**Kick-off: collaborative palletizing robot arm**

Packaging-line integrators are asking us for a collaborative palletizing robot arm that comes complete with its stand and controls. They put it at the end of a customer's carton line, between two pallets, where people now stack by hand. They add their own conveyors and often their own gripper, and they have to service it on site. We plan 300 a year.

What it must do:

- Lift 20 kg cartons by the top alone, since their neighbours in the stack leave no room at the sides. Such cartons measure at least 350 × 250 mm and are up to 300 mm deep.
- Place carton centres up to 1.5 m from the arm's upright turning axis, with carton tops anywhere from 0.25 to 1.8 m above the floor, on either side.
- Pick from conveyors that slope up to 30° in any direction.
- Stack six cartons a minute, each within 5 mm of its place.
- Work without a fence, to ISO 10218-1 and the contact limits of ISO/TS 15066.
- Never drop a carton when mains or air fails.

What it must fit:

- Floor area of 1.6 × 1.0 m, feet included. The floor is concrete and may be drilled.
- At most 400 kg in all.
- 220 V single phase, 3 kW. Compressed air at 6 bar through a 10 mm tube.
- A tool flange to ISO 9409-1-50-4-M6, so that integrators' grippers fit.
- IP54, since carton lines are dusty and get wiped down.

Cost: a factory cost of 14,000 dollars, with no more than 60,000 dollars of tooling in all. A fitter must be able to reach any drive or its electronics without taking the whole arm down.

Layout, processes and suppliers are open.

The designer's answer:

**What the stack asks of the arm**

The gripper and its flange put the first two wrist axes 442 mm above the carton's top. Carton tops from 0.25 to 1.8 m therefore need the wrist at 0.69 to 2.24 m. The middle of that range is 1.47 m, so I put the shoulder at 1,460 mm.

The farthest carton then lies about 1.35 m out and 0.78 m up or down from the shoulder, or 1.56 m in a straight line. Links of 880 and 910 mm give 1.79 m, so the elbow stays bent.

An arm standing on the floor, with its shoulder at 0.23 m, would need 2.4 m. A lifting column would shorten the links, but it adds an axis to buy and guard. The fixed stand wins.

**Six axes, because conveyors slope**

A four-axis palletizer keeps its tool level, so it can't pick from a 30° slope. A gantry over two pallets outgrows the floor area. I choose six axes: a turning base, three parallel pitch axes, and two that turn and tilt the tool.

With a full carton at 30°, wrist 1 carries 26 kg × 9.81 × 0.417 m = 106 N m, counting a 6 kg gripper at the carton's lever.

**Three joint sizes for six axes**

Every joint is one coaxial hollow unit: output flange, crossed roller bearing, strain wave gear, frameless motor, brake, two encoders and drive board, under a cap. Three sizes keep the number of different pieces down, which serves the cost aim.

| Axis | Load | Lasting / peak torque | Brake at the output |
|---|---|---|---|
| Base, shoulder | 1,070 N m at the shoulder, arm stretched level, tool down | 1,096 / 1,534 N m | 10 × 161 = 1,610 N m |
| Elbow | about 450 N m | 584 / 802 N m | 6.5 × 121 = 787 N m |
| Wrists | 106 N m at 30° | 140 / 204 N m | 2 × 101 = 202 N m |

Carton and gripper alone give the shoulder 26 × 9.81 × 1.93 = 492 N m. The links make up the rest. The base lifts nothing, but its bearing takes about the same moment as tilt, so it gets the same size. The shoulder and elbow totals are estimates until the links are weighed. The shoulder's motor gives 0.7 × 9.8 × 161 = 1,104 N m, so its gear sets the limit.

Six cartons a minute leave 10 s each. Base and shoulder turn at up to 120°/s, the elbow at 150 and the wrists at 180, so a half turn of the base takes 1.5 s plus starting and stopping.

**Tubes between castings**

The upper arm is a drawn 6061-T6 tube, 120 mm across with a 3 mm wall. The forearm is 100 by 2.5. Turned collars are bonded and screwed into the ends. Cast links would need long cores and two more patterns. At the screw holes in the bored end of the upper tube, the shoulder brake's full 1,610 N m gives a nominal stress of about 65 MPa. The holes lie 45° off the plane of bending, so their edges see about 3 × 0.71 × 65 = 138 MPa, against a yield of 240.

The joint housings, elbow drum and foot are A356 castings. There are seven shapes, at 300 to 600 of each a year. Seven die-casting dies would break the tooling limit, so they are sand cast and treated to T6 before machining. This asks for 4 mm of stock on the diameter of cored bores.

The rings that take a joint's output are heavier than the walls beside them: 10 mm against 4 at the wrists, 12 against 4.5 at the elbow drum. The foundry must chill those rings so that they freeze towards the riser. Behind its socket, the base housing's side branch stays 12 mm thick, because the whole arm's moment passes there.

**A column carries the arm, and the cabinet only covers**

A cabinet stiff enough to carry the arm would need heavy plate, and its doors would cut the load path. Instead, a 160 × 160 × 8 mm steel tube stands inside, and 2 mm sheet encloses it. Under 1,070 N m the column's own bending tilts its top 0.28 mrad, which is 0.5 mm at full reach. The deck and cross tubes add to that, by an amount still to be calculated.

The hood clears the column's top plate by 3 mm all round, and foam closes the gap. The top plate is ground after welding, so the foot sits flat, held by eight M10 screws and two pins.

**Anchors, not ballast**

The feet stand 360 mm either side of the middle. Even at the 400 kg limit, weight could resist only 400 × 9.81 × 0.36 = 1,413 N m. A shoulder brake can put in 1,610. Ballast would break the mass limit, so each levelling foot takes an M12 floor anchor.

**Holding a carton when something fails**

Only the carton's top is free, so vacuum lifts it. Two extruded bars carry 36 bellows cups, each with a valve that shuts while the cup is uncovered. A centred 350 × 250 mm carton covers 24 of them. Counting only the 26 mm waist, a cup holds 531 mm² × 0.06 N/mm² = 32 N at −0.6 bar, so 24 hold 765 N against a weight of 196 N.

The ejectors' valves are open without current, so a mains failure leaves the vacuum on. A 5 l receiver behind a check valve should feed the ejectors for about 5 s if the air fails, and a pressure switch has the carton set down in that time.

**Wires inside, air outside**

The harness runs through the hollow joints, in short lengths with keyed plugs under each cap. The wrists' wire tubes have a 12 mm bore. Two 6 mm air hoses would fill it, with no room for the harness. The hoses and the gripper's lead therefore run outside, in a 25 mm conduit with free loops at base, elbow and wrist.

**Power and stopping**

A 48 V supply feeds the drives. At 120°/s and 1,070 N m the shoulder alone would draw 1,070 × 2.09 / 0.7 = 3.2 kW, so the controller slows a stretched arm and shares out the power, 2.4 kW in all.

The stop button and a scanner input act through two channels. They take away the gate drivers' supply and enable, and close all six brakes.

**Assembly and service**

Each motor, brake and gear is built up on the bench and slides into its housing as a unit. Base, column and electrical plate come first. The cabinet drops over them into a bead of sealant on the deck, then the arm goes up joint by joint. A rubber band hides each ring of coupling screws. Four screws free a cap and give access to the board and plugs. To change a drive, the fitter parts the arm at that joint and leaves the links below it standing. The base drive comes out downwards, so for that one the whole arm must be lifted off its foot.

**Check against the brief**

- Payload of 20 kg: met on lasting torque within 1.5 m, for stacking and for slopes to 30°, by estimate: 26 × 9.81 × 1.5 = 383 N m for the load and at most 1,070 − 492 = 578 for the links make 961 of the shoulder's 1,096 N m. Stretched level with the tool down, the shoulder has only 2% in hand; with the tool level too, it exceeds its lasting torque.
- Reach and stack height: met for the farthest cartons; 1.56 m needed, 1.79 m available. At the lowest and farthest carton the upper arm comes within about 1° of level, which is the end of the shoulder's range. For the nearest cartons it stays open until the tighter elbow and wrist limits are worked out.
- 30° slopes: met on torque, 106 of 140 N m; the tighter wrist limits must still leave room for that tilt, which isn't shown yet. Held fully level, the tool with a full carton asks about 150 N m, so that pose is for short moves only.
- Carton size and grip: met by calculation at −0.6 bar; leaky board is to be tested.
- Six a minute, and 5 mm placing: to be tested.
- ISO 10218-1 and ISO/TS 15066: contact limits missed at full speed, the rest to be tested. Contact is sensed from motor current and the two encoders, but a carton 1.5 m out moves at 2.09 × 1.5 = 3.1 m/s, and 26 kg may meet a chest at only about 0.45 m/s, or less with the arm's own mass behind it. Safety scanners must come with the arm and stop it before anyone is in reach; their field follows from the measured stopping distance, and their places have to be worked out, since the stacks on both pallets hide people from the base.
- No dropped carton: missed if mains and air fail together, or if the air fails while the scanners hold the arm; the rest to be tested, above all the 5 s. With both gone, the carton falls once the receiver is empty. A battery must back the drives and controls, so that the arm sets its carton down as soon as the mains fail; its size and lock-off have to be worked out, and it adds mass. The scanners must still let the arm lower its carton within the contact limits when the air fails, and the receiver must last that long.
- Floor area: met, 1,385 × 840 mm over feet and frame.
- Mass: to be weighed. Estimates run from 350 to 386 kg without the battery and the scanners, so the limit is close.
- 220 V, 3 kW: to be tested. The drive supply can deliver 3 kW by itself, so the controller caps it at 2.4 kW to leave room for losses and the 24 V side. If the supplies lose a tenth, the mains gives (2,400 + 240) / 0.9 = 2,933 W.
- Air: met, 6 bar through a 10 mm union.
- Tool flange: met. Its recess and pin hole are held to H7 and its rim to h8, since the general ±0.3 mm on the recess could keep a gripper's spigot out. Our own stem's spigot and pin hole still have the general tolerance, and need h7 and H7 to fit as surely.
- IP54: to be tested. The cabinet is bedded on the deck in sealant, since its bare sheet edges would let water under. Under the plug cover, each grommet passes several leads or hoses through one 14 mm bore, which leaves gaps between them; it must be changed for one with a sealed hole for each.
- Service access: missed for the base drive, which needs the whole arm lifted off; met for the other five drives and for all the drive boards, though for the shoulder drive only the foot and the base joint stay up. The base gear carries the arm, so there is no cheap cure: would the buyer accept this one lift?
- Cost and tooling: not costed, so both limits stay open until every piece and tool is priced. Three joint sizes, sand castings, drawn tube and flat or folded sheet serve them, but the scanners and the battery add cost.

Four weak spots stay open. There are no end stops, so only the controller keeps the harness from overtwisting; stops or safety-rated axis limits must be added. The brakes can't be freed with the mains off, which could keep someone pinned, so the battery must feed their release too. The outside conduit can snag, and its elbow and wrist loops are too short at the ends of the axes' ranges: 740 and 890 mm against about 1,200. A torn hose drops the carton, so the controller must keep those axes within their loops, and tests must show that a snag stops the arm first. How far they may turn, with the nearest cartons still in reach, has to be worked out. Above 90°/s the base and shoulder motors need field weakening; their torque at 120°/s, and the voltage they generate if a stop cuts the drives there, need a calculation before release.

The model below doesn't yet have the scanners, the battery, the new grommets, the stem's closer fits or the tighter axis limits with their safeguard, and all five hold up its release. So does the open question about the base drive.

design.py (build123d, millimetres) builds the pieces and their assembly, and ends with product, the parts list, where each made piece names the folder of its shop programs. Its other words: bodies: what moves as one, the first standing still; joins: how the copies of a body hold; joints: a tree, each at 0 in the pose drawn; couples: gears, screws, belts and cables; cables: drawn only; order: each copy with the way it comes from, and how far; show: about six seconds of the product at work; stands: false if it is held, hung or bolted down; mounted: what a wall, door or bench holds; yearly: how many are made in a year; spec: the ratings, loads, sizes and flows of such a product; drives: what moves each axis; tools: tool points with their payload; tolerances: datums, sizes and fits that matter, by piece. Part 1 of 4:

FILE: design.py
"""Six-axis collaborative carton palletizer, 20 kg, on its control cabinet."""

import math
from collections import defaultdict
from dataclasses import dataclass, replace
from functools import cache

from build123d import *


# ---------------------------------------------------------------- axes and pose
MOUNT = 1230  # the arm's mounting face above the floor
SHOULDER_HEIGHT = 230  # mounting face to J2
SHOULDER_OFFSET = 235  # J1 to the middle of the upper arm
UPPER_ARM = 880  # J2 to J3
ELBOW_OFFSET = 200  # upper arm to forearm, back toward J1
FOREARM = 910  # J3 to J4
WRIST_OFFSET = 175  # forearm to J5
WRIST_LENGTH = 140  # J4 to J6
FLANGE_DROP = 150  # J5 to the tool face
BASE_TURN, SHOULDER_LEAN, ELBOW_BEND = -2.5, 22.8, 103
PAYLOAD = 20
GEAR_EFFICIENCY = 0.7

# ---------------------------------------------------------------- fits and standard threads
PILOT_PLAY = 0.05  # off the diameter of a locating spigot
GEAR_PLAY = 0.01  # off the diameter of the spigot that centres the motor in its gear
GLUE_GAP = 0.2  # off the diameter of a spigot that is bonded in a tube
PRESS = 0.04  # on the diameter of a pressed or clamped tube
JOURNAL_GRIP = 0.01  # on the diameter under a bearing's inner ring, k5
RING_PLAY = 0.03  # off the diameter of a seat for a bonded encoder ring
TRACK_STEP = 0.1  # off the diameter of a seal's track, so that the bearing passes over it
END_PLAY = 0.05  # of a motor shaft between its two bearings
BAND_STRETCH = 0.011  # of a seal band's bore
SLIP = 0.01  # off the diameter of a seat for a keyed hub or a floating bearing ring
BOND = 0.05  # off the diameter of a seat for a bonded rotor
BEARING_GRIP = 0.02  # off the bore that holds a bearing's outer ring, N7
DOWEL_PLAY, DOWEL_POSITION = 0.05, 0.04  # the hole that slips over a clocking dowel takes the oversize reamer
LEAD_IN = 0.5
SQUEEZE = 0.15  # of an O-ring's cord
PITCH = {3: 0.5, 4: 0.7, 5: 0.8, 6: 1, 8: 1.25, 10: 1.5, 12: 1.75, 16: 2, 20: 2.5}
CLEARANCE = {3: 3.4, 4: 4.5, 5: 5.5, 6: 6.6, 8: 9, 10: 11, 12: 13.5}
COUNTERBORE = {3: 6.5, 4: 7.8, 5: 9.5, 6: 11, 8: 14, 10: 18}
CAP_HEAD = {3: 5.5, 4: 7, 5: 8.5, 6: 10, 8: 13, 10: 16, 12: 18}  # ISO 4762
KEY = {3: 2.5, 4: 3, 5: 4, 6: 5, 8: 6, 10: 8, 12: 10}
SUNK_HEAD = 2.24  # ISO 10642 head, in thread diameters
SUNK_BELOW = 0.5  # a countersunk head lies this far under a round face


@dataclass(frozen=True)
class Screws:
    """A ring of screws: thread, length, how many, on which circle, from which angle."""

    size: int
    length: int
    count: int
    circle: float = 0
    start: float = 0


@dataclass(frozen=True)
class Bearing:
    """A sealed deep groove ball bearing."""

    name: str
    bore: float
    outside: float
    width: float
    suffix: str = "2RS"  # with C3 clearance where both rings sit tight

    inner_race = property(lambda b: b.bore + (b.outside - b.bore) / 3)
    outer_race = property(lambda b: b.outside - (b.outside - b.bore) / 3)


@dataclass(frozen=True)
class Connector:
    """A keyed, latched socket on a drive board, and its plug. mated: the height of the two together; pegs: the distance between its locating pegs."""

    name: str
    series: str
    along: int
    rows: int
    pitch: float
    length: float
    width: float
    height: float
    mated: float
    pegs: float = 0


POWER_PLUG = Connector("Harness", "Mega-Fit 23 A", 4, 2, 5.7, 24.5, 12.5, 15, 23.5, pegs=27.4)
MOTOR_PLUG = replace(POWER_PLUG, name="Phase", along=3, length=19, pegs=21.7)
WRIST_PLUG = replace(POWER_PLUG, name="Wrist harness", along=1, length=8.5, pegs=12.3)
WRIST_MOTOR_PLUG = Connector("Wrist phase", "Micro-Fit 8.5 A", 3, 2, 3, 10, 7.5, 10, 17.5)
SIGNAL_PLUG = Connector("Signal", "JST PHD 3 A", 4, 2, 2, 10, 5, 6.5, 9)
BRAKE_PLUG = Connector("Coil", "JST PH 2 A", 2, 1, 2, 6, 4.5, 6, 8)
SENSOR_PLUG = replace(BRAKE_PLUG, name="Feedback", along=6, length=14)
PEG_HOLE, PEG_ASIDE, PIN_HOLE = 3, 3.2, 1.8


@dataclass(frozen=True)
class Board:
    """A drive board. Its bridge faces the motor; its sockets, (use, connector, x, y, angle) in the joint's frame, all face the cap."""

    name: str
    diameter: float
    bore: float
    sockets: tuple
    bridge_at: float  # the transistors' distance from the middle
    cooled: bool  # by a block between the bridge and the cap


LARGE_BOARD = Board("Large drive board", 136, 26, bridge_at=29, cooled=True, sockets=(
    ("tube power", POWER_PLUG, -37, -3, -90), ("branch power", POWER_PLUG, 37, -3, 90), ("wrist power", WRIST_PLUG, -56, -3, -90),
    ("tube signal", SIGNAL_PLUG, -33, -28, 0), ("branch signal", SIGNAL_PLUG, 37, -28, 0),
    ("motor", MOTOR_PLUG, 0, 56, 180), ("brake", BRAKE_PLUG, -21, -45, 0), ("encoders", SENSOR_PLUG, 21, -43, 0)))
SMALL_BOARD = Board("Small drive board", 90, 13, bridge_at=18.5, cooled=False, sockets=(
    ("tube power", WRIST_PLUG, -24, -2, 0), ("branch power", WRIST_PLUG, 18, -2, 0), ("tube signal", SIGNAL_PLUG, -31, -16, 0), ("branch signal", SIGNAL_PLUG, 17, -26, 0),
    ("motor", WRIST_MOTOR_PLUG, 0, 36.5, 180), ("brake", BRAKE_PLUG, -18, -26, 0), ("encoders", SENSOR_PLUG, -2, -32, 0)))


@dataclass(frozen=True)
class Module:
    """One size of joint. Its z runs from the drum's output face to the cap, its x toward the side branch.
    Plain sizes across are diameters. All inside the drum is"""

    name: str
    # drum and cap
    drum: float
    length: float
    wall: float
    branch_at: float
    cap_height: float
    cap_edge: float
    rim_bore: float
    cap_screws: Screws
    cord: float  # of the cap's O-ring
    # hat-type strain wave gear with its crossed roller bearing
    gear_size: int
    ratio: int
    gear: float
    race: float
    teeth: float
    spline_face: float
    gear_face: float
    ring_width: float
    flex_flange: float
    casing_flange: float
    seat_bore: float
    seat_ring: float  # length of the ring that the gear is screwed to
    gear_screws: Screws
    output_screws: Screws
    # coupling of the output to the next link
    neck: float
    band: float
    spigot: float
    spigot_length: float
    coupling_screws: Screws
    dowel: float
    # hollow shaft, its bearings and the wire tube
    shaft_bore: float
    rotor_seat: float
    bearing: Bearing
    lip_seal: float
    lip_seal_width: float
    clip: float  # thickness of the DIN 471 circlip in front of the wave generator
    clip_groove: float
    clip_land: float
    tube_bearing: Bearing
    tube_bore: float
    # frameless motor, brake and electronics
    stator: float
    rotor: float
    stack: float
    winding: float
    casing: float
    rear_flange: float
    rear_screws: Screws
    brake: float
    brake_height: float
    brake_screws: Screws
    encoder: float
    posts: Screws
    board: Board
    phase_wire: float  # two to a phase
    # ratings, and catalogue masses in grams
    watts: int
    motor_torque: float  # lasting, at low speed
    gear_mean: int  # the gear's limits for mean and for repeated peak torque
    gear_peak: int
    brake_torque: float
    gear_grams: int
    motor_grams: int
    brake_grams: int

    journal = property(lambda m: m.bearing.bore)
    tube = property(lambda m: m.tube_bearing.bore)
    rim = property(lambda m: m.length - m.cap_height)
    flex_face = property(lambda m: m.gear_face + m.ring_width)
    casing_face = property(lambda m: m.flex_face + m.flex_flange)
    seat = property(lambda m: m.casing_face + m.casing_flange)
    floor = property(lambda m: m.seat + 3)
    front_bearing = property(lambda m: m.floor - m.bearing.width)
    nose = property(lambda m: m.front_bearing - 3 - m.lip_seal_width)
    cam_from = property(lambda m: m.spline_face + 3)
    cam_face = property(lambda m: m.cam_from + m.clip_land + m.clip)
    cam_to = property(lambda m: m.nose - 3)
    core_from = property(lambda m: m.floor + 3 + m.winding)
    core_to = property(lambda m: m.core_from + m.stack)
    casing_end = property(lambda m: m.core_to + m.winding + 7)
    brake_face = property(lambda m: m.casing_end + m.rear_flange)
    rear_bearing = property(lambda m: m.brake_face - 2 - SHIM - m.bearing.width)
    brake_top = property(lambda m: m.brake_face + m.brake_height)
    shaft_end = property(lambda m: m.brake_top + 7)
    tube_end = property(lambda m: m.shaft_end + 9)
    board_at = property(lambda m: m.brake_face + m.posts.length)
    board_top = property(lambda m: m.board_at + BOARD_THICKNESS)
    hub_seat = property(lambda m: m.journal - 3)  # under the wave generator and the brake's hub
    ring_seat = property(lambda m: m.journal - 5)  # under the motor's encoder ring
    track = property(lambda m: m.journal - TRACK_STEP)  # under the shaft's lip seal
    output_track = property(lambda m: m.gear - 2 * OUTPUT_SEAL)
    rated = property(lambda m: min(m.gear_mean, math.floor(GEAR_EFFICIENCY * m.motor_torque * (m.ratio + 1))))
    lead_hole = property(lambda m: round(2.3 * m.phase_wire, 1))
    lead_radius = property(lambda m: (m.brake + m.stator) / 4 - 0.5)


LARGE = Module(
    "Large", drum=220, length=220, wall=6, branch_at=100, cap_height=12, cap_edge=7, rim_bore=182, cap_screws=Screws(4, 12, 4, 196, 45), cord=2,
    gear_size=50, ratio=160, gear=214, race=179, teeth=129, spline_face=7, gear_face=16, ring_width=26, flex_flange=6, casing_flange=6, seat_bore=184, seat_ring=19,
    gear_screws=Screws(8, 50, 12, 200, 15), output_screws=Screws(8, 35, 16, 154),
    neck=194, band=188, spigot=174, spigot_length=18, coupling_screws=Screws(6, 16, 16, start=11.25), dowel=4,
    shaft_bore=35, rotor_seat=55, bearing=Bearing("6910", 50, 72, 12, "2RS C3"), lip_seal=68, lip_seal_width=8, clip=1.75, clip_groove=44.5, clip_land=3.8, tube_bearing=Bearing("6706", 30, 37, 4), tube_bore=26,
    stator=150, rotor=96, stack=32, winding=9, casing=166, rear_flange=12, rear_screws=Screws(4, 20, 4, 158, 20),
    brake=112, brake_height=26, brake_screws=Screws(4, 35, 3, 100, 30), encoder=66, posts=Screws(3, 50, 4, 122, 45), board=LARGE_BOARD, phase_wire=3.2,
    watts=2000, motor_torque=9.8, gear_mean=1096, gear_peak=1534, brake_torque=10, gear_grams=9600, motor_grams=3300, brake_grams=1350)
MEDIUM = replace(
    LARGE, name="Medium", drum=184, length=208, wall=5, branch_at=88, rim_bore=148, cap_screws=Screws(4, 12, 4, 161, 45),
    gear_size=40, ratio=120, gear=170, race=140, teeth=104, gear_face=14, ring_width=24, flex_flange=5, casing_flange=7, seat_bore=146, seat_ring=15,
    gear_screws=Screws(6, 45, 12, 158, 15), output_screws=Screws(6, 30, 16, 122), neck=164, band=158, spigot=144, coupling_screws=Screws(6, 16, 8, start=11.25),
    stator=128, rotor=86, stack=30, casing=144, rear_flange=11, rear_screws=Screws(4, 20, 4, 136, 20),
    brake=96, brake_height=22, brake_screws=Screws(4, 30, 3, 86, 30), posts=Screws(3, 45, 4, 122, 45),
    watts=1000, motor_torque=6.9, gear_mean=586, gear_peak=802, brake_torque=6.5, gear_grams=5100, motor_grams=2400, brake_grams=900)
SMALL = Module(
    "Small", drum=122, length=178, wall=4, branch_at=58, cap_height=9, cap_edge=4, rim_bore=98, cap_screws=Screws(3, 10, 4, 107, 45), cord=1.5,
    gear_size=25, ratio=100, gear=110, race=90, teeth=64, spline_face=5, gear_face=10, ring_width=16, flex_flange=4, casing_flange=4, seat_bore=92, seat_ring=15,
    gear_screws=Screws(4, 30, 12, 102, 15), output_screws=Screws(4, 25, 16, 77),
    neck=104, band=99, spigot=88, spigot_length=14, coupling_screws=Screws(4, 12, 8, start=11.25), dowel=2.5,
    shaft_bore=19, rotor_seat=33, bearing=Bearing("6806", 30, 42, 7, "2RS C3"), lip_seal=40, lip_seal_width=7, clip=1.2, clip_groove=25.6, clip_land=2.1, tube_bearing=Bearing("6702", 15, 21, 4), tube_bore=12,
    stator=76, rotor=46, stack=26, winding=6, casing=88, rear_flange=7, rear_screws=Screws(3, 12, 4, 82, 20),
    brake=64, brake_height=20, brake_screws=Screws(3, 25, 3, 56, 30), encoder=40, posts=Screws(3, 40, 4, 80, 45), board=SMALL_BOARD, phase_wire=1.8,
    watts=400, motor_torque=2, gear_mean=140, gear_peak=204, brake_torque=2, gear_grams=1310, motor_grams=700, brake_grams=340)
MODULES = LARGE, MEDIUM, SMALL

GAP = 2  # between a drum's output face and the next link
RIM_RING = 12  # length of the ring that the cap is screwed to
CAP_SPIGOT, CAP_WALL = 8, 2.5
PRY_HEIGHT, PRY_DEPTH = 1.2, 2.5  # the seam under a cap takes a blade
CASING_WALL, CASING_PILOT = 3, 2  # round the stator; into the gear
SHIM = 1  # room behind the rear bearing
OUTPUT_SEAL, OUTPUT_SEAL_WIDTH = 5, 4
SPIGOT_RELIEF = 1  # a socket is this much deeper than its spigot
FLAT = 1  # depth of the shaft's two driving flats
AIR_GAP = 0.8
BOARD_THICKNESS, BOARD_HOLE = 1.6, 3.2
BOARD_SCREW = 8  # M3, also for the encoders' read head
POST_STUD, POST_FLATS = 6, 5.5
PHASE_ANGLES, BRAKE_LEAD_ANGLE, ENCODER_LEAD_ANGLE = (61, 119), 250, 290  # where the leads pass the board's edge
CREST = 34  # the leads arch this high over the board
HEAT_BLOCK, HEAT_SCREWS, THERMAL_PAD, GAP_PAD = (96, 15, 35), 87, 0.3, 2  # the cap squeezes the gap pad to 1.6


# ---------------------------------------------------------------- links
@dataclass(frozen=True)
class Link:
    """A link tube, and the collar that is bonded in it and screwed to a housing."""

    tube: float
    wall: float
    collar: float
    thickness: float
    pilot: float
    insert: float
    screws: Screws

    seat = property(lambda link: link.tube - 2 * link.wall + TUBE_STOCK)


TUBE_STOCK = 1  # bored from the diameter at both ends of a drawn tube
UPPER = Link(tube=120, wall=3, collar=160, thickness=22, pilot=124, insert=45, screws=Screws(6, 25, 12, 142, 15))
FORE = Link(tube=100, wall=2.5, collar=140, thickness=18, pilot=104, insert=40, screws=Screws(5, 20, 12, 122, 15))
TUBE_SCREWS, TUBE_SCREW_AT = Screws(5, 10, 4, start=45), 10  # through the tube into the collar
PILOT_LENGTH, PILOT_DEPTH, LINK_RING, LINK_DOWEL = 4, 6, 18, 4
WRIST_COLLAR = 12


@dataclass(frozen=True)
class Housing:
    """A drum with a side branch, which takes the output of another joint or a link's collar."""

    module: Module
    mate: Module | Link
    reach: float  # drum's axis to the branch's face
    blend: float

    branch = property(lambda h: h.mate.neck if isinstance(h.mate, Module) else h.mate.collar)


BASE_HOUSING = Housing(LARGE, LARGE, SHOULDER_OFFSET - LARGE.branch_at - GAP, 10)
SHOULDER_HOUSING = Housing(LARGE, UPPER, 125, 13)
ELBOW_HOUSING = Housing(MEDIUM, UPPER, 106, 13)
WRIST_HOUSING = Housing(SMALL, SMALL, WRIST_LENGTH - SMALL.branch_at - GAP, 8)
LONG_WRIST_HOUSING = Housing(SMALL, SMALL, WRIST_OFFSET - SMALL.branch_at - GAP, 8)

# the drum at the forearm's root: z from the collar's face back to the dome
ELBOW_DRUM, ELBOW_NOSE, ELBOW_STEP, ELBOW_AT, ELBOW_LENGTH = 176, 150, 18, 108, 212
ELBOW_DOME, ELBOW_EDGE, ELBOW_BLEND, ELBOW_WALL = 10, 10, 5, 4.5
ELBOW_REACH = ELBOW_OFFSET - MEDIUM.branch_at - GAP
SLOTS, SLOT_PITCH, SLOT_FIRST, SLOT_WIDTH, SLOT_DEPTH, SLOT_OFFSET = 5, 14, 54, 7, 2, 5  # the offset runs each slot out at both ends

UPPER_SPAN = UPPER_ARM - SHOULDER_HOUSING.reach - ELBOW_HOUSING.reach
UPPER_TUBE = UPPER_SPAN - 2 * UPPER.thickness
FORE_SPAN = FOREARM - ELBOW_AT - WRIST_HOUSING.reach
FORE_TUBE = FORE_SPAN - FORE.thickness - WRIST_COLLAR

# foot: z from the mounting face
FOOT_HEIGHT = SHOULDER_HEIGHT - LARGE.branch_at - GAP
FOOT_FLANGE, FOOT_FLANGE_HEIGHT, FOOT_SEAT, FOOT_BORE, FOOT_BLEND = 246, 30, 16, 181, 4
FOOT_BOLTS, FOOT_POCKET = Screws(10, 30, 8, 222, 22.5), 20  # each bolt's pocket is open to the rim
FOOT_DOWEL, FOOT_DOWELS = 8, ((0, 110), (0, -104))  # a round pin and a diamond pin; unequal, so that the foot fits one way
SOCKET_AT, SOCKET_BOSS, SOCKET_REACH, SOCKET_THREAD, ARM_PLUG = 28, 40, 127, 20, (36, 42)  # the arm's plug

# ---------------------------------------------------------------- tool
TOOL_FACE = SMALL.branch_at - FLANGE_DROP  # z of the tool face in J6
ISO_FLANGE, ISO_RECESS, ISO_PIN = 63, 31.5, 6  # ISO 9409-1-50-4-M6
ISO_SCREWS = Screws(6, 16, 4, 50, 45)
TOOL_SOCKET_AT, TOOL_SOCKET_THREAD = -31, 8
STEM, STEM_LENGTH, STEM_FOOT, STEM_FLANGE, STEM_FILLET, STEM_PILOT = 38, 186, 100, 8, 0.8, 40
STEM_BORE, STEM_HOLLOW, STEM_SOCKET, STEM_SPIGOT, STEM_PIN_DEPTH = 24, 150, 4, 3, 5
STEM_END = STEM_FLANGE - STEM_SOCKET - STEM_LENGTH
STEM_END_SCREWS = Screws(6, 20, 4, 24, 45)  # from below, through the foot
STEM_DOWEL, STEM_DOWELS = 6, (-13, 13)  # between those screws; they carry J6's torque into the foot
STEM_SCREWS = Screws(6, 16, 6, 82)
PLATE_LENGTH, PLATE_WIDTH, PLATE_THICKNESS, PLATE_CORNER = 120, 240, 10, 10
BAR_LENGTH, BAR_WIDTH, BAR_HEIGHT, BAR_PITCH, BAR_FLOOR, BAR_SIDE, BAR_CORNER = 302, 135, 50, 152, 6, 3, 3
BAR_BOSS = 12  # corner bosses for the end caps' screws
BAR_SCREWS = [(x, y) for x in (-45, 45) for y in (-30, 30)]
END_CAP, END_GASKET, END_GAP = 8, 1.5, 1.2  # the gasket is squeezed to the gap
END_SCREWS = [(s * (BAR_WIDTH / 2 - BAR_BOSS / 2), t * (BAR_HEIGHT / 2 - BAR_BOSS / 2)) for s in (-1, 1) for t in (-1, 1)]
CUP, CUP_HEIGHT, CUP_THREAD = 42, 46, 8
CUPS = [(50 * (i - 2.5), 45 * j) for i in range(6) for j in (-1, 0, 1)]
EJECTOR_AT, EJECTOR, EJECTOR_SCREWS, EJECTOR_PORT = 105, (44, 96, 20), 80, 13
SWITCH_AT = -105

# ---------------------------------------------------------------- conduit
CONDUIT = 25
BAND_WIDTH, BAND_THICKNESS, BAND_BOSS, BAND_SLOTS, BAND_SLOTTED = 22, 1, 8, 14, 110
UPPER_WORM, FORE_WORM = 60, 95  # degrees from the holder
HOLDER_RISE, HOLDER_RING, HOLDER_WIDTH = 26, 36, 22
UPPER_BANDS, FORE_BANDS = (60, 600), (65, 682)  # from the links' root faces
CLAMP_HEIGHT, CLAMP_WALL, CLAMP_PITCH, CLAMP_LUG, CLAMP_SPLIT = 18, 4, 45, 5, 1
CLAMP_SCREWS = -28, 67
CLAMPS, CLAMP_ANGLE = (38, 112), -50  # under the tool face

# ---------------------------------------------------------------- base and pedestal
BASE_REAR, BASE_FRONT, BASE_WIDTH = -845, 320, 840
RAIL_WIDTH, RAIL_HEIGHT, RAIL_WALL, RAIL_CORNER, RAIL_AT = 60, 120, 3, 6, 73
DECK_THICKNESS, DECK_INSET = 12, 7
DECK = RAIL_AT + RAIL_HEIGHT + DECK_THICKNESS
CROSS_TUBES = -165, 165
OUTRIGGER_LENGTH, OUTRIGGER_WIDTH, OUTRIGGER_THICKNESS, OUTRIGGER_OUT, FOOT_THREAD, FOOT_STUD = 120, 60, 20, 30, 16, 110
COLUMN, COLUMN_WALL, COLUMN_CORNER = 160, 8, 16
COLUMN_FLANGE, COLUMN_FLANGE_THICKNESS, COLUMN_VENT = 270, 20, 60
COLUMN_BOLTS = [(x, y) for x in (-110, 0, 110) for y in (-110, 0, 110) if x or y]
TOP_PLATE, TOP_PLATE_THICKNESS = 256, 24.6  # ground from 25 after welding
COLUMN_LENGTH = MOUNT - TOP_PLATE_THICKNESS - DECK - COLUMN_FLANGE_THICKNESS
LUG_WIDTH, LUG_HEIGHT, LUG_SCREW_AT = 36, 58, 40

# ---------------------------------------------------------------- cabinet
SHEET, BEND_RADIUS = 2, 2
REAR, FRONT, WIDTH, TOP, SLOPE = -825, 300, 380, 1225, 265
SEAM, SEAM_GAP = -103, 2
SIDE_SCREWS = REAR + 23, FRONT - 23
DOOR_REAR, DOOR_HINGE, DOOR_BOTTOM, DOOR_TOP, DOOR_SLOPE = -765, -212, 240, 1200, 232
DOOR_GAP, REBATE, DOOR_SWING = 3, 10, 170
DOOR_PROUD, DOOR_SEAL, DOOR_SEAL_WIDTH, DOOR_LIP = 2, 2.7, 7, 2.2  # the seal's lip is squeezed to the room that the door stands proud
RIB, RIB_WALL, RIB_CORNER, STILES, RIB_FROM, RIB_TO = 20, 1.5, 3, (-680, -255), 285, 1005  # a frame behind each door
EARTH_STUDS, STUD_LEVEL, STUD_LENGTH = (-300, -50), 700, 12  # on door and side
HOOD_SEAL, HOOD_SEAL_HEIGHT, HOOD_SEAL_SQUEEZE = 12, 16, 3  # round the top plate
HINGES, HINGE_SIZE, HINGE_LEAF, HINGE_KNUCKLE = (435, 1005), 50, 8, 10
HINGE_SCREWS = [(17, z) for z in (-15, 15)]
LOCK_AT, LOCKS = -716, (330, 795)
CAM_REACH, CAM_WIDTH, CAM_LAND, CAM_RISE = 45, 26, 4, 1.5
PANEL_THREAD, PANEL_HOLE, PANEL_NUT = 22, 22.5, 5  # 22 mm panel fittings, IEC 60947-5-1
GRILLE, GRILLE_HOLE, FAN_AT, EXHAUST_AT = 148, 124, (-308, 1105), 320
LAMPS = [(-400, y) for y in (-125, 125)]
SCREEN, SCREEN_HOLE, SCREEN_AT, BEZEL = (232, 272), (214, 254), 135, 24  # down the slope, across
BUTTONS_AT, STOP_AT, BUTTONS = 315, 70, (-30, -90)
ISOLATOR_AT = -110, 670  # on the rear wall
MAINS_AT, AIR_AT, FIELD_AT = (-130, 270), (130, 270), (130, 330)
COVER_FROM, COVER_TO, COVER_WIDTH, COVER_HEIGHT, COVER_WALL, COVER_CORNER = 132, 272, 120, 60, 5, 8
COVER_SCREWS = [(x, y) for x in (150, 240) for y in (-38, 38)]
COVER_HOLE_AT, AIR_HOLE_AT, GLAND_AT = (202, 0), (238, -14), 238
GROMMET_BORE = 14  # for the arm's four cables, and for two hoses and the gripper's lead

# the electrical plate and its units
PANEL_Y, PANEL_REAR, PANEL_BOTTOM, PANEL_TOP, PANEL_FLANGE = -62, -740, 230, 1000, 60
PANEL_SCREWS = [(PANEL_Y + 38, z) for z in (250, 445, 690, 985)]  # between the units, where a straight driver passes
POST, POST_WALL, POST_CORNER, POST_AT, POST_TOP, POST_SCREWS = 40, 4, 8, -725, 830, (260, 530, 800)  # behind the plate's free edge
EARTH_AT, COLUMN_EARTH = (-455, 770), (40, STUD_LEVEL)
DIN_FROM, DIN_LENGTH, DIN_AT = -730, 315, 860  # 35 mm rail, IEC 60715
DIN_SCREWS = DIN_FROM + 10, DIN_FROM + DIN_LENGTH - 10
# name: middle (x, z), size (along, high, deep)
UNITS = {"Controller": ((-270, 850), (280, 220, 120)), "Drive supply": ((-560, 560), (280, 180, 65)), "Brake chopper": ((-280, 550), (160, 100, 60)),
         "Air unit": ((-250, 340), (80, 130, 80)), "Air receiver": ((-535, 340), (260, 120, 170))}
RECEIVER, RECEIVER_LENGTH = 160, 330  # on two saddles, which have the size in UNITS
UNIT_SCREW_INSET = 15
# name: along, high, deep
RAIL_UNITS = {"Breaker": (36, 84, 70), "Mains filter": (45, 100, 80), "Logic supply": (50, 120, 110),
              "Contactor": (36, 86, 70), "Safety relay": (23, 100, 110), "Terminal block": (42, 60, 46),
              "Fuse terminal": (8, 60, 56), "Diode terminal": (6, 60, 56)}
RAIL_ORDER = "Breaker", "Mains filter", "Logic supply", "Contactor", "Contactor", "Safety relay", "Terminal block", "Fuse terminal", "Diode terminal"


# ================================================================ features
DOWN = Align.CENTER, Align.CENTER, Align.MAX
UP = Align.CENTER, Align.CENTER, Align.MIN
FLIP = Rot(X=180)


def outline(corners, plane=Plane.XY):
    """A sketch through (x, y) corners; a third number is a chamfer there, or a radius if it is negative."""
    with BuildSketch(plane) as sketch:
        Polygon(*[corner[:2] for corner in corners], align=None)
        for x, y, size in (corner for corner in corners if len(corner) > 2):
            vertex = sketch.vertices().sort_by_distance((x, y, 0))[0]
            chamfer(vertex, size) if size > 0 else fillet(vertex, -size)
    return sketch.sketch


def turn(*corners, mode=Mode.ADD, at=Location()):
    """Revolves a section of (diameter, z) corners about z."""
    section = outline([(d / 2, *rest) for d, *rest in corners], Plane.XZ)
    revolve(at * section, Axis.Z.located(at), mode=mode)


def ring(bore, outside, start, end, mode=Mode.ADD, at=Location()):
    turn((bore, start), (outside, start), (outside, end), (bore, end), mode=mode, at=at)


def circle_of(screws, z, down=False):
    """Places on a bolt circle, with their z out of the face: up, or down."""
    return [Pos(Z=z) * place * (FLIP if down else Rot()) for place in PolarLocations(screws.circle / 2, screws.count, screws.start).local_locations]


def radial(screws, diameter, z):
    """Places round a cylinder, with their z outward."""
    return [place * Rot(Y=90) for place in circle_of(replace(screws, circle=diameter), z)]


def polar(radius, angle, z):
    return radius * math.cos(math.radians(angle)), radius * math.sin(math.radians(angle)), z


def holes(points, diameter):
    with Locations(*points):
        Circle(diameter / 2, mode=Mode.SUBTRACT)


def drill(places, diameter, depth):
    with Locations(*places):
        Cylinder(diameter / 2, depth, align=DOWN, mode=Mode.SUBTRACT)


def tap(places, size, depth):
    """A blind thread, and the tap drill's hole beyond it."""
    drill(places, size, depth)
    drill(places, size - PITCH[size], depth + 2 * PITCH[size])


def ream(places, diameter, depth):
    """A blind dowel hole, and the drill's hole beyond it."""
    drill(places, diameter, depth)
    drill(places, diameter - 0.2, depth + 0.8)


def counterbore(places, size, recess, depth):
    drill(places, CLEARANCE[size], depth)
    drill(places, COUNTERBORE[size], recess)


def countersink(places, size, depth, below=SUNK_BELOW):
    mouth, hole = SUNK_HEAD * size + 2 * below + 2, CLEARANCE[size]
    for place in places:
        turn((0, 1), (mouth, 1), (hole, 1 - (mouth - hole) / 2), (hole, -depth), (0, -depth), mode=Mode.SUBTRACT, at=place)


def groove_root(bore, cord):
    return round(bore - 2 * cord * (1 - SQUEEZE), 1)


def seal_groove(bore, cord, middle):
    """An O-ring's groove in a spigot that goes into that bore."""
    width = cord + 0.6
    ring(groove_root(bore, cord), bore + 1, middle - width / 2, middle + width / 2, Mode.SUBTRACT)


def coupling_dowel(m):
    return Pos((m.spigot + m.band) / 4, 0, -GAP)


def coupling_screw_places(m, diameter):
    return radial(m.coupling_screws, diameter, -GAP - m.spigot_length / 2)


def socket_turning(m, at):
    """The bore that takes a joint's output flange, and the recess for the seal band. at: that joint's frame."""
    end = -GAP - m.spigot_length
    turn((0, -GAP), (m.spigot + 2 * LEAD_IN, -GAP), (m.spigot, -GAP - LEAD_IN), (m.spigot, end - SPIGOT_RELIEF), (0, end - SPIGOT_RELIEF), mode=Mode.SUBTRACT, at=at)
    ring(m.band, m.band + 38, end, -GAP, Mode.SUBTRACT, at)


def socket_holes(m, at):
    countersink([at * place for place in coupling_screw_places(m, m.band)], m.coupling_screws.size, (m.band - m.spigot) / 2 + 1)
    ream([at * coupling_dowel(m)], m.dowel + DOWEL_PLAY, m.dowel + 2)


def spigot_holes(m):
    """Threads and dowel hole of a spigot that goes into such a socket."""
    screws = m.coupling_screws
    tap(coupling_screw_places(m, m.spigot), screws.size, screws.length + SUNK_BELOW - (m.band - m.spigot) / 2 + 1.5)
    ream([coupling_dowel(m) * FLIP], m.dowel, m.dowel)


def link_dowel(link):
    return Pos(link.screws.circle / 2, 0, 0)


def link_face(link, at):
    """The pilot bore, threads and dowel hole of a face that a collar is screwed to. at: z out of that face."""
    turn((0, 0), (link.pilot + 2 * LEAD_IN, 0), (link.pilot, -LEAD_IN), (link.pilot, -PILOT_DEPTH), (0, -PILOT_DEPTH), mode=Mode.SUBTRACT, at=at)
    tap([at * place for place in circle_of(link.screws, 0)], link.screws.size, 2 * link.screws.size)
    ream([at * link_dowel(link)], LINK_DOWEL + DOWEL_PLAY, LINK_DOWEL + 2)


def branch_frame(reach, height):
    """z out of a side branch."""
    return Pos(reach, 0, height) * Rot(Y=90)


def blend(part, radius):
    """Rounds the saddle where a branch meets its drum."""
    fillet([edge for edge in part.edges() if edge.geom_type not in (GeomType.LINE, GeomType.CIRCLE)], radius)


# ================================================================ castings
# All are solution treated, quenched and aged to T6 before they are machined
CORE_STOCK = 4  # on the diameter of cored bores that are machined
OVERRUN = 30  # cast bodies and cores run this far past their machined faces


@cache
def housing_body(h):
    m = h.module
    with BuildPart() as body:
        ring(0, m.drum, -OVERRUN, m.rim + OVERRUN, at=Rot(Z=180))
        ring(0, h.branch, -h.reach, OVERRUN, at=branch_frame(h.reach, m.branch_at))
        blend(body, h.blend)
    return body.part


def branch_room(mate, outside, wall, reach):
    """Corners of the core inside a side branch, from its mouth to the drum's axis."""
    if isinstance(mate, Module):
        mouth, ring_length = mate.spigot - CORE_STOCK, mate.spigot_length + 8
    else:
        mouth, ring_length = mate.pilot - CORE_STOCK, LINK_RING
    if mate is LARGE:  # the whole arm's moment passes here
        return (0, OVERRUN), (mouth, OVERRUN), (mouth, -reach), (0, -reach)
    room = outside - 2 * wall
    return (0, OVERRUN), (mouth, OVERRUN), (mouth, -ring_length), (room, -ring_length - 6), (room, -reach), (0, -reach)


@cache
def housing_core(h):
    m = h.module
    room, seat_end, rim_from = m.drum - 2 * m.wall, m.seat + m.seat_ring, m.rim - RIM_RING
    with BuildPart() as core:
        turn(*branch_room(h.mate, h.branch, m.wall, h.reach), at=branch_frame(h.reach, m.branch_at))
        ring(0, m.drum, -OVERRUN, seat_end + 6, Mode.SUBTRACT)  # the wall round the gear stays whole
        turn((0, -OVERRUN), (m.gear - CORE_STOCK, -OVERRUN), (m.gear - CORE_STOCK, m.seat - 3, -3), (m.seat_bore - CORE_STOCK, m.seat - 2),
             (m.seat_bore - CORE_STOCK, seat_end), (room, seat_end + 4, -3), (room, rim_from - 4, -3), (m.rim_bore - CORE_STOCK, rim_from),
             (m.rim_bore - CORE_STOCK, m.rim + OVERRUN), (0, m.rim + OVERRUN))
    return core.part


@cache
def make_housing(h):
    m, face = h.module, branch_frame(h.reach, h.module.branch_at)
    with BuildPart() as housing:
        add(housing_body(h))
        split(bisect_by=Plane.XY, keep=Keep.TOP)
        split(bisect_by=Plane.XY.offset(m.rim), keep=Keep.BOTTOM)
        split(bisect_by=Plane.YZ.offset(h.reach), keep=Keep.BOTTOM)
        add(housing_core(h), mode=Mode.SUBTRACT)
        # gear seat
        turn((0, 0), (m.gear + 2 * LEAD_IN, 0), (m.gear, LEAD_IN), (m.gear, m.seat), (m.seat_bore, m.seat), (m.seat_bore, m.seat + m.seat_ring + 2), (0, m.seat + m.seat_ring + 2), mode=Mode.SUBTRACT)
        spare = max(2 * PITCH[m.gear_screws.size], 1.5)  # thread beyond the screws' tips
        tap(circle_of(m.gear_screws, m.seat, down=True), m.gear_screws.size, m.gear_face + m.gear_screws.length - m.seat + spare)
        # cap seat
        turn((0, m.rim), (m.rim_bore + 2 * LEAD_IN, m.rim), (m.rim_bore, m.rim - LEAD_IN), (m.rim_bore, m.rim - RIM_RING - 2), (0, m.rim - RIM_RING - 2), mode=Mode.SUBTRACT)
        tap(circle_of(m.cap_screws, m.rim), m.cap_screws.size, 2 * m.cap_screws.size)
        # side branch
        if isinstance(h.mate, Module):
            socket_turning(h.mate, face * Pos(Z=GAP))
            socket_holes(h.mate, face * Pos(Z=GAP))
        else:
            link_face(h.mate, face)
    return housing.part


@cache
def elbow_drum_body():
    with BuildPart() as slot:
        with BuildSketch(Plane.XZ.rotated((0, 0, 120))):
            with Locations((ELBOW_DRUM / 2 - SLOT_DEPTH + SLOT_WIDTH / 2 + SLOT_OFFSET, 0)):
                Circle(SLOT_WIDTH / 2)
        revolve(axis=Axis.Z, revolution_arc=120)
    with BuildPart() as body:
        turn((0, -OVERRUN), (ELBOW_NOSE, -OVERRUN), (ELBOW_NOSE, ELBOW_STEP - 5, -3), (ELBOW_DRUM, ELBOW_STEP - 2, -4),
             (ELBOW_DRUM, ELBOW_LENGTH - ELBOW_DOME, -ELBOW_EDGE), (ELBOW_DRUM / 2, ELBOW_LENGTH - 1, -150), (0, ELBOW_LENGTH))
        ring(0, MEDIUM.neck, -ELBOW_REACH, OVERRUN, at=branch_frame(ELBOW_REACH, ELBOW_AT))
        blend(body, ELBOW_BLEND)
        with Locations(*[(SLOT_OFFSET, 0, SLOT_FIRST + k * SLOT_PITCH) for k in range(SLOTS)]):
            add(slot.part, mode=Mode.SUBTRACT)
    return body.part


@cache
def elbow_drum_core():
    room, back = ELBOW_DRUM - 2 * ELBOW_WALL - 2, ELBOW_LENGTH - ELBOW_WALL
    with BuildPart() as core:
        turn((0, -OVERRUN), (FORE.pilot - CORE_STOCK, -OVERRUN), (FORE.pilot - CORE_STOCK, LINK_RING), (room, LINK_RING + 6, -4),
             (room, back - ELBOW_DOME + 1, -6), (ELBOW_DRUM / 2, back - 1), (0, back))
        turn(*branch_room(MEDIUM, MEDIUM.neck, ELBOW_WALL, ELBOW_REACH), at=branch_frame(ELBOW_REACH, ELBOW_AT))
    return core.part


@cache
def make_elbow_drum():
    socket = branch_frame(ELBOW_REACH + GAP, ELBOW_AT)
    with BuildPart() as drum:
        add(elbow_drum_body())
        split(bisect_by=Plane.XY, keep=Keep.TOP)
        split(bisect_by=Plane.YZ.offset(ELBOW_REACH), keep=Keep.BOTTOM)
        add(elbow_drum_core(), mode=Mode.SUBTRACT)
        link_face(FORE, FLIP)
        socket_turning(MEDIUM, socket)
        socket_holes(MEDIUM, socket)
    return drum.part


@cache
def foot_body():
    with BuildPart() as body:
        turn((0, -OVERRUN), (FOOT_FLANGE, -OVERRUN), (FOOT_FLANGE, FOOT_FLANGE_HEIGHT - 2, -3), (LARGE.neck, FOOT_FLANGE_HEIGHT, -FOOT_BLEND),
             (LARGE.neck, FOOT_HEIGHT + OVERRUN), (0, FOOT_HEIGHT + OVERRUN))
        ring(0, SOCKET_BOSS, -SOCKET_REACH / 2, OVERRUN, at=branch_frame(SOCKET_REACH, SOCKET_AT))
    return body.part


@cache
def foot_core():
    mouth, neck = LARGE.spigot - CORE_STOCK, FOOT_HEIGHT - LARGE.spigot_length
    with BuildPart() as core:
        turn((0, -OVERRUN), (FOOT_BORE, -OVERRUN), (FOOT_BORE, neck - 14), (mouth, neck - 6), (mouth, FOOT_HEIGHT + OVERRUN), (0, FOOT_HEIGHT + OVERRUN))
    return core.part


@cache
def make_foot():
    socket = Pos(Z=FOOT_HEIGHT + GAP)
    with BuildPart() as foot:
        add(foot_body())
        split(bisect_by=Plane.XY, keep=Keep.TOP)
        split(bisect_by=Plane.XY.offset(FOOT_HEIGHT), keep=Keep.BOTTOM)
        split(bisect_by=Plane.YZ.offset(SOCKET_REACH), keep=Keep.BOTTOM)
        add(foot_core(), mode=Mode.SUBTRACT)
        socket_turning(LARGE, socket)
        socket_holes(LARGE, socket)
        with BuildSketch(Plane.XY.offset(FOOT_SEAT)):
            with PolarLocations((FOOT_BOLTS.circle + FOOT_POCKET) / 2, FOOT_BOLTS.count, FOOT_BOLTS.start):
                SlotCenterToCenter(FOOT_POCKET, FOOT_POCKET)
        extrude(amount=FOOT_FLANGE_HEIGHT, mode=Mode.SUBTRACT)
        drill(circle_of(FOOT_BOLTS, FOOT_SEAT), CLEARANCE[FOOT_BOLTS.size], FOOT_SEAT)
        ream([Pos(*at) * FLIP for at in FOOT_DOWELS], FOOT_DOWEL + DOWEL_PLAY, FOOT_DOWEL + 3)
        drill([branch_frame(SOCKET_REACH, SOCKET_AT)], SOCKET_THREAD, SOCKET_REACH - FOOT_BORE / 2 + 2)
    return foot.part


# ================================================================ made pieces of a joint
@cache
def make_motor_casing(m):
    """Its spigot centres it in the flexspline's flange; its own flange is clear of the housing."""
    nose, seat, waist = m.bearing.outside + 12, m.bearing.outside - BEARING_GRIP, m.stator + 2 * CASING_WALL
    pilot, pilot_from, rim = m.race - GEAR_PLAY, m.casing_face - CASING_PILOT, m.gear - 0.5
    collar = m.casing_end - (m.rear_screws.length - m.rear_flange + 5)
    with BuildPart() as casing:
        turn((m.lip_seal, m.nose, LEAD_IN), (nose, m.nose, 1), (nose, pilot_from), (pilot, pilot_from, LEAD_IN), (pilot, m.casing_face), (rim, m.casing_face, LEAD_IN), (rim, m.seat, 1),
             (m.casing, m.seat), (m.casing, m.floor), (waist, m.floor), (waist, collar), (m.casing, collar), (m.casing, m.casing_end, LEAD_IN), (m.stator, m.casing_end, LEAD_IN), (m.stator, m.core_from), (m.stator - 4, m.core_from),
             (m.stator - 4, m.floor), (seat, m.floor, LEAD_IN), (seat, m.front_bearing), (m.bearing.outer_race, m.front_bearing),
             (m.bearing.outer_race, m.nose + m.lip_seal_width), (m.lip_seal, m.nose + m.lip_seal_width))
        drill(circle_of(m.gear_screws, m.seat), CLEARANCE[m.gear_screws.size], m.casing_flange)
        tap(circle_of(m.rear_screws, m.casing_end), m.rear_screws.size, m.rear_screws.length - m.rear_flange + 1.5)
    return casing.part


@cache
def make_rear_flange(m):
    inner, lip = m.casing_end - 4, m.brake_face - 2
    with BuildPart() as flange:
        turn((m.bearing.outside, inner, LEAD_IN), (m.stator - PILOT_PLAY, inner, LEAD_IN), (m.stator - PILOT_PLAY, m.casing_end), (m.casing, m.casing_end, LEAD_IN),
             (m.casing, m.brake_face, LEAD_IN), (m.bearing.outer_race, m.brake_face), (m.bearing.outer_race, lip), (m.bearing.outside, lip))
        drill(circle_of(m.rear_screws, m.brake_face), CLEARANCE[m.rear_screws.size], m.rear_flange)
        drill(circle_of(m.brake_screws, m.brake_face), m.brake_screws.size, m.brake_face - inner)
        drill(circle_of(m.posts, m.brake_face), m.posts.size, m.brake_face - inner)
        drill([Pos(*polar(m.lead_radius, angle, m.brake_face)) for angle in PHASE_ANGLES], m.lead_hole, m.brake_face - inner)
    return flange.part


def driving_flat(m, start, end):
    with Locations((m.hub_seat / 2 - FLAT - SLIP, 0, start)):
        Box(4, m.hub_seat / 2 + 4, end - start, align=(Align.MIN, Align.CENTER, Align.MIN), mode=Mode.SUBTRACT)


@cache
def make_motor_shaft(m):
    """Each bearing stands between a shoulder here and one in the casing or the rear flange, so the gear's thrust is held both ways."""
    collar, hub, keyed, bonded = m.rotor_seat + 2, m.brake_face + 1, m.hub_seat - SLIP, m.ring_seat - RING_PLAY
    journal, seat, seat_from = m.journal + JOURNAL_GRIP, m.tube_bearing.outside - JOURNAL_GRIP, m.shaft_end - m.tube_bearing.width
    with BuildPart() as shaft:
        turn((m.shaft_bore, m.cam_from, LEAD_IN), (keyed, m.cam_from, LEAD_IN), (keyed, m.cam_to), (m.track, m.cam_to, LEAD_IN), (m.track, m.front_bearing - 1), (journal, m.front_bearing - 1),
             (journal, m.floor), (collar, m.floor), (collar, m.core_from), (m.rotor_seat, m.core_from), (m.rotor_seat, m.rear_bearing, LEAD_IN), (journal, m.rear_bearing),
             (journal, hub, LEAD_IN), (keyed, hub), (keyed, m.brake_top + 1), (bonded, m.brake_top + 1),
             (bonded, m.shaft_end, 0.3), (seat, m.shaft_end, 0.3), (seat, seat_from), (m.shaft_bore, seat_from))
        ring(m.clip_groove, m.journal, m.cam_face - m.clip, m.cam_face + 0.1, Mode.SUBTRACT)
        driving_flat(m, m.cam_from, m.cam_to)
        driving_flat(m, hub, m.brake_top + 1)
    return shaft.part


WEB_FACE = -1  # floor of the recess in an output flange
OUTPUT_SCREW_FACE = -4


def output_recess(m):
    return math.floor(m.output_screws.circle - COUNTERBORE[m.output_screws.size] - 6)


@cache
def make_output_flange(m):
    end, rim, recess, pilot = -GAP - m.spigot_length, m.output_track, output_recess(m), m.teeth + 4 - PILOT_PLAY
    with BuildPart() as flange:
        turn((m.tube, WEB_FACE, LEAD_IN), (recess, WEB_FACE, -2), (recess, end, 1), (m.spigot - PILOT_PLAY, end, 1), (m.spigot - PILOT_PLAY, -GAP),
             (rim, -GAP, 0.3), (rim, m.spline_face, 1), (pilot, m.spline_face), (pilot, m.spline_face + 2, LEAD_IN), (m.tube, m.spline_face + 2, 0.3))
        counterbore(circle_of(m.output_screws, end, down=True), m.output_screws.size, OUTPUT_SCREW_FACE - end, m.spline_face - end)
        spigot_holes(m)
    return flange.part


@cache
def make_wire_tube(m):
    """Pressed into the output flange up to its shoulder; its far end floats in a ball bearing."""
    seat, stock, journal, bonded = m.tube + PRESS, m.tube + 2, m.tube - SLIP, m.tube - 1 - RING_PLAY
    shoulder, neck, step = m.spline_face + 2, m.shaft_end - m.tube_bearing.width - 3, m.tube_end - 5
    with BuildPart() as tube:
        turn((m.tube_bore, WEB_FACE, LEAD_IN), (seat, WEB_FACE, LEAD_IN), (seat, shoulder), (stock, shoulder), (stock, neck), (journal, neck),
             (journal, step, 0.2), (bonded, step), (bonded, m.tube_end, 0.3), (m.tube_bore, m.tube_end, 0.3))
    return tube.part


def cap_screw_face(m):
    return m.rim + m.cap_screws.length - 1.5 * m.cap_screws.size


@cache
def make_cap(m):
    spigot, room, end, neck = m.rim_bore - 0.1, m.rim_bore - 10, m.rim - CAP_SPIGOT, m.drum - 2 * PRY_DEPTH
    with BuildPart() as cap:
        turn((0, m.length), (m.drum, m.length, -m.cap_edge), (m.drum, m.rim + PRY_HEIGHT, 0.3), (neck, m.rim + PRY_HEIGHT), (neck, m.rim), (spigot, m.rim), (spigot, end, 0.8),
             (room, end, LEAD_IN), (room, m.length - CAP_WALL, -3), (0, m.length - CAP_WALL))
        seal_groove(m.rim_bore, m.cord, m.rim - CAP_SPIGOT / 2)
        counterbore(circle_of(m.cap_screws, m.length), m.cap_screws.size, m.length - cap_screw_face(m), m.cap_height)
    return cap.part


@cache
def make_seal_band(m):
    with BuildPart() as band:
        ring(round(m.band * (1 - BAND_STRETCH), 1), m.neck, -GAP - m.spigot_length, -GAP)
    return band.part


TURNED_OVER = Rot(Y=180)  # a board's own top faces the motor


def board_screws(m):
    """Where screws pass the board, in its own frame: to its posts, and into its heat block."""
    block = [(side * HEAT_SCREWS / 2, m.board.bridge_at) for side in (-1, 1)] if m.board.cooled else []
    return [(at.position.X, at.position.Y) for at in circle_of(m.posts, 0)] + block


@cache
def make_drive_board(m):
    heavy = [(kind, TURNED_OVER * Pos(x, y) * Rot(Z=angle)) for _, kind, x, y, angle in m.board.sockets if kind.pegs]
    pegs = [(at * Pos(side * kind.pegs / 2, -PEG_ASIDE)).position for kind, at in heavy for side in (-1, 1)]
    pins = [(at * pin).position for kind, at in heavy for pin in GridLocations(kind.pitch, kind.pitch, kind.along, kind.rows).local_locations]
    with BuildPart() as board:
        with BuildSketch():
            Circle(m.board.diameter / 2)
            Circle(m.board.bore / 2, mode=Mode.SUBTRACT)
            holes(board_screws(m), BOARD_HOLE)
            holes(pegs, PEG_HOLE)
            holes(pins, PIN_HOLE)
        extrude(amount=BOARD_THICKNESS)
    return board.part


def heat_screws(z):
    return [Pos(side * HEAT_SCREWS / 2, 0, z) * FLIP for side in (-1, 1)]


@cache
def make_heat_block():
    with BuildPart() as block:
        Box(*HEAT_BLOCK, align=UP)
        tap(heat_screws(0), 3, BOARD_SCREW)
    return block.part


# ================================================================ bought pieces of a joint
@cache
def make_ring(bore, outside, start, end):
    with BuildPart() as plain:
        ring(bore, outside, start, end)
    return plain.part


def flatted_bore(m, start, end):
    """Opens a hub to the shaft's seat, with its driving flat."""
    with BuildSketch(Plane.XY.offset(start)) as bore:
        Circle(m.hub_seat / 2)
        split(bisect_by=Plane.YZ.offset(m.hub_seat / 2 - FLAT), keep=Keep.BOTTOM)
    extrude(bore.sketch, end - start, mode=Mode.SUBTRACT)


@cache
def make_flexspline(m):
    cup, back = m.teeth - 0.4, m.casing_face - CASING_PILOT - 0.5
    with BuildPart() as flexspline:
        turn((cup - 2, m.cam_from), (cup, m.cam_from), (cup, back - 1, -1), (m.race + 2, back - 1), (m.race + 2, m.flex_face), (m.gear - 0.4, m.flex_face),
             (m.gear - 0.4, m.casing_face), (m.race, m.casing_face), (m.race, back), (cup - 2, back, -2))
        drill(circle_of(m.gear_screws, m.casing_face), CLEARANCE[m.gear_screws.size], m.flex_flange)
    return flexspline.part


@cache
def make_circular_spline(m):
    back, recess = m.gear_face + 2, m.spline_face + 2.5
    with BuildPart() as spline:
        turn((m.teeth + 4, m.spline_face), (m.race - 2, m.spline_face), (m.race - 2, back), (m.teeth + 5, back), (m.teeth + 5, m.cam_to + 1),
             (m.teeth, m.cam_to + 1), (m.teeth, recess), (m.teeth + 4, recess))
        drill(circle_of(m.output_screws, back), CLEARANCE[m.output_screws.size], back - m.spline_face)
    return spline.part


@cache
def make_wave_generator(m):
    # the oval cam and its bearing are round, and clear of the flexspline
    cam = m.teeth - 2.6
    with BuildPart() as generator:
        ring(0, cam, m.cam_from, m.cam_to)
        ring(0, cam - 10, m.cam_from, m.cam_face, Mode.SUBTRACT)
        flatted_bore(m, m.cam_from, m.cam_to)
    return generator.part


@cache
def make_output_outer_ring(m):
    middle, roller, outside = m.gear_face + m.ring_width / 2 + 1, 3, m.gear - 0.02  # h7
    with BuildPart() as outer:
        turn((m.race, m.gear_face), (outside, m.gear_face, LEAD_IN), (outside, m.flex_face), (m.race, m.flex_face), (m.race, middle + roller), (m.race + 2 * roller, middle), (m.race, middle - roller))
        drill(circle_of(m.gear_screws, m.flex_face), CLEARANCE[m.gear_screws.size], m.ring_width)
    return outer.part


def output_threads(m):
    return circle_of(m.output_screws, m.gear_face + 2, down=True), m.output_screws.size, m.ring_width - 2


@cache
def make_output_inner_ring(m):
    # its crossed rollers are one ridge
    middle, roller, outside = m.gear_face + m.ring_width / 2 + 1, 3, m.race - 0.1
    with BuildPart() as inner:
        turn((m.teeth + 5, m.gear_face + 2), (outside, m.gear_face + 2), (outside, middle - roller), (outside + 2 * roller, middle), (outside, middle + roller),
             (outside, m.flex_face), (m.teeth + 5, m.flex_face))
        drill(*output_threads(m))
    return inner.part

@cache
def make_bearing_outer(b):
    """With its balls and seals."""
    with BuildPart() as outer:
        turn((b.outer_race, 0), (b.outside, 0, 0.3), (b.outside, b.width, 0.3), (b.outer_race, b.width), (b.outer_race, b.width - 0.3),
             (b.inner_race + 0.1, b.width - 0.3), *raceway(b, 0.1), (b.inner_race + 0.1, 0.3), (b.outer_race, 0.3))
    return outer.part


def raceway(b, play=0):
    middle, land, depth, flank = b.width / 2, b.inner_race + play, (b.outside - b.bore) / 10, b.width / 12
    return (land, middle + 2 * flank), (land - depth, middle + flank), (land - depth, middle - flank), (land, middle - 2 * flank)


@cache
def make_bearing_inner(b):
    with BuildPart() as inner:
        turn((b.bore, 0), (b.bore, b.width), (b.inner_race, b.width), *raceway(b), (b.inner_race, 0))
    return inner.part


@cache
def make_circlip(m):
    """DIN 471, seated in its groove; its gap lies at the shaft's flat."""
    width = m.hub_seat / 10 + 0.5
    with BuildPart() as clip:
        with BuildSketch():
            with Locations((-width / 4, 0)):
                Circle(m.clip_groove / 2 + 0.75 * width)
            with Locations((m.clip_groove / 2, 0)):
                RectangleRounded(2.2 * width, 3 * width, width / 2)
            Circle(m.clip_groove / 2, mode=Mode.SUBTRACT)
            Rectangle(m.hub_seat, width / 2, align=(Align.MIN, Align.CENTER), mode=Mode.SUBTRACT)
            holes([(m.clip_groove / 2 + width / 2, side * 0.85 * width) for side in (-1, 1)], width / 2)
        extrude(amount=m.clip)
    return clip.part


def make_shim(m):
    return make_ring(m.bearing.outer_race + 0.4, m.bearing.outside - 0.4, END_PLAY, SHIM)


def make_rotor(m):
    return make_ring(m.rotor_seat + BOND, m.rotor, m.core_from, m.core_to)


def puller_threads(bore, outside, height):
    return circle_of(Screws(3, height, 2, (bore + outside) / 2, 90), height), 3, height


def encoder_rings(m):
    """Bore, outside and height of the motor's ring and of the output's."""
    return (m.ring_seat, m.encoder, 6), (m.tube - 1, m.encoder, 5)


@cache
def make_encoder_ring(bore, outside, height):
    """A steel carrier with a magnetic band, and two threads by which it is pulled off."""
    with BuildPart() as carrier:
        ring(bore, outside, 0, height)
        drill(*puller_threads(bore, outside, height))
    return carrier.part


@cache
def make_lip_seal(track, outside, width):
    """Its open side, at z = 0, faces the grease."""
    # drawn as it sits, without the oversize of its rim and lip
    with BuildPart() as seal:
        turn((track + 2, width), (outside, width), (outside, 0), (outside - 3, 0), (outside - 3, width - 1.5), (track + 3, width - 1.5), (track + 3, 1), (track, 2))
    return seal.part


def plug_nose(kind, shrink):
    """A plug's section in its socket; the cut corner is its key."""
    x, y = kind.length / 2 - shrink, kind.width / 2 - shrink
    return outline([(-x, -y), (x, -y), (x, y, kind.pitch / 3), (-x, y)], Plane.XY.offset(1.5))


@cache
def make_socket(kind):
    # contacts and pegs are not drawn
    side, top = -kind.width / 2, kind.height
    with BuildPart() as socket:
        Box(kind.length, kind.width, top, align=UP)
        extrude(plug_nose(kind, 0.7), top, mode=Mode.SUBTRACT)
        extrude(outline([(side, top - 0.5), (side - 0.6, top - 2.5), (side, top - 2.5)], Plane.YZ), 1.5, both=True)
    return socket.part


@cache
def make_plug(kind):
    side, top, hook = -kind.width / 2, kind.mated, kind.height - 2.55
    with BuildPart() as plug:
        extrude(plug_nose(kind, 0.8), kind.height - 1.5)
        with Locations((0, 0, kind.height)):
            Box(kind.length, kind.width, top - kind.height, align=UP)
        latch = [(0, top), (-1.3, top), (-1.3, hook - 1.5), (-0.7, hook - 1.5), (-0.1, hook), (-0.7, hook), (-0.7, top - 1), (0, top - 1)]
        extrude(outline([(side + y, z) for y, z in latch], Plane.YZ), 1.5, both=True)
    return plug.part


@cache
def make_pad(thickness, pierced):
    """The size of the heat block."""
    with BuildPart() as pad:
        Box(*HEAT_BLOCK[:2], thickness, align=UP)
        if pierced:
            drill(heat_screws(0), CLEARANCE[3], thickness)
    return pad.part


@cache
def make_stator(m):
    bore, heads = m.rotor + 2 * AIR_GAP, m.stator - 6
    with BuildPart() as stator:
        turn((bore + 3, m.core_from - m.winding, -2), (heads, m.core_from - m.winding, -2), (heads, m.core_from), (m.stator - 0.06, m.core_from), (m.stator - 0.06, m.core_to), (heads, m.core_to),
             (heads, m.core_to + m.winding, -1), (bore + 3, m.core_to + m.winding, -2), (bore + 3, m.core_to), (bore, m.core_to), (bore, m.core_from), (bore + 3, m.core_from))
    return stator.part


@cache
def make_brake_magnet(m):
    """Coil, springs, armature and friction plate."""
    hub, room, disc = m.journal + 8, m.brake_screws.circle - 8, m.brake_face + 3
    with BuildPart() as magnet:
        turn((hub, m.brake_face), (m.brake, m.brake_face), (m.brake, m.brake_top, 1), (hub, m.brake_top), (hub, disc + 3.2), (room, disc + 3.2), (room, disc - 0.2), (hub, disc - 0.2))
        drill(circle_of(m.brake_screws, m.brake_top), CLEARANCE[m.brake_screws.size], m.brake_height)
        drill(*head_threads(m))
    return magnet.part


@cache
def make_brake_disc(m):
    with BuildPart() as disc:
        ring(0, m.journal + 6, m.brake_face + 1, m.brake_top + 1)
        ring(0, m.brake_screws.circle - 10, m.brake_face + 3, m.brake_face + 6)
        flatted_bore(m, m.brake_face, m.brake_top + 1)
    return disc.part


def head_screws(m):
    return Screws(3, BOARD_SCREW, 2, m.encoder + 14)


def head_threads(m):
    return circle_of(head_screws(m), m.brake_top), 3, 8


@cache
def make_read_head(m):
    """Reads the motor's ring from above and the output's ring from below."""
    screws, top = head_screws(m), m.shaft_end + 3 - m.brake_top
    with BuildPart() as head:
        with BuildSketch():
            SlotOverall(screws.circle + 7, 12)
        extrude(amount=3)
        ring(0, m.encoder + 6, 0, top)
        ring(0, m.encoder + 2, 0, top - 2, Mode.SUBTRACT)
        drill([Pos(Z=top)], m.tube + 3, 2)
        drill(circle_of(screws, top), CLEARANCE[3], top)
    return head.part


@cache
def make_post(length):
    with BuildPart() as post:
        with BuildSketch():
            RegularPolygon(POST_FLATS / 2, 6, major_radius=False)
        extrude(amount=length)
        Cylinder(1.5, POST_STUD, align=DOWN)
        drill([Pos(Z=length)], 3, 8)
    return post.part


@cache
def make_o_ring(bore, cord):
    """For the groove of a spigot in that bore."""
    with BuildPart() as o_ring:
        Torus((groove_root(bore, cord) + cord) / 2, cord / 2)
    return o_ring.part


# ================================================================ standard fasteners
def hexagon_socket(top, flats, depth):
    with BuildSketch(Plane.XY.offset(top)) as socket:
        RegularPolygon(flats / 2, 6, major_radius=False)
    extrude(socket.sketch, -depth, mode=Mode.SUBTRACT)


@cache
def make_screw(standard, size, length):
    tip = (0, -length), (size, -length, PITCH[size] / 2)
    with BuildPart() as screw:
        if standard == "ISO4762":
            turn(*tip, (size, 0), (CAP_HEAD[size], 0), (CAP_HEAD[size], size, size / 10), (0, size))
            hexagon_socket(size, KEY[size], 0.55 * size)
        elif standard == "ISO7380":
            head, height = {4: 7.6, 5: 9.5, 6: 10.5, 8: 14}[size], 0.55 * size
            turn(*tip, (size, 0), (head, 0), (head, 0.15 * height), (0.8 * head, 0.65 * height), (0.45 * head, height), (0, height))
            hexagon_socket(height, KEY[size] * 0.75, 0.6 * height)
        else:
            turn(*tip, (size, -(SUNK_HEAD - 1) * size / 2), (SUNK_HEAD * size, 0), (0, 0))
            hexagon_socket(0, KEY[size] * 0.75, 0.4 * size)
    return screw.part
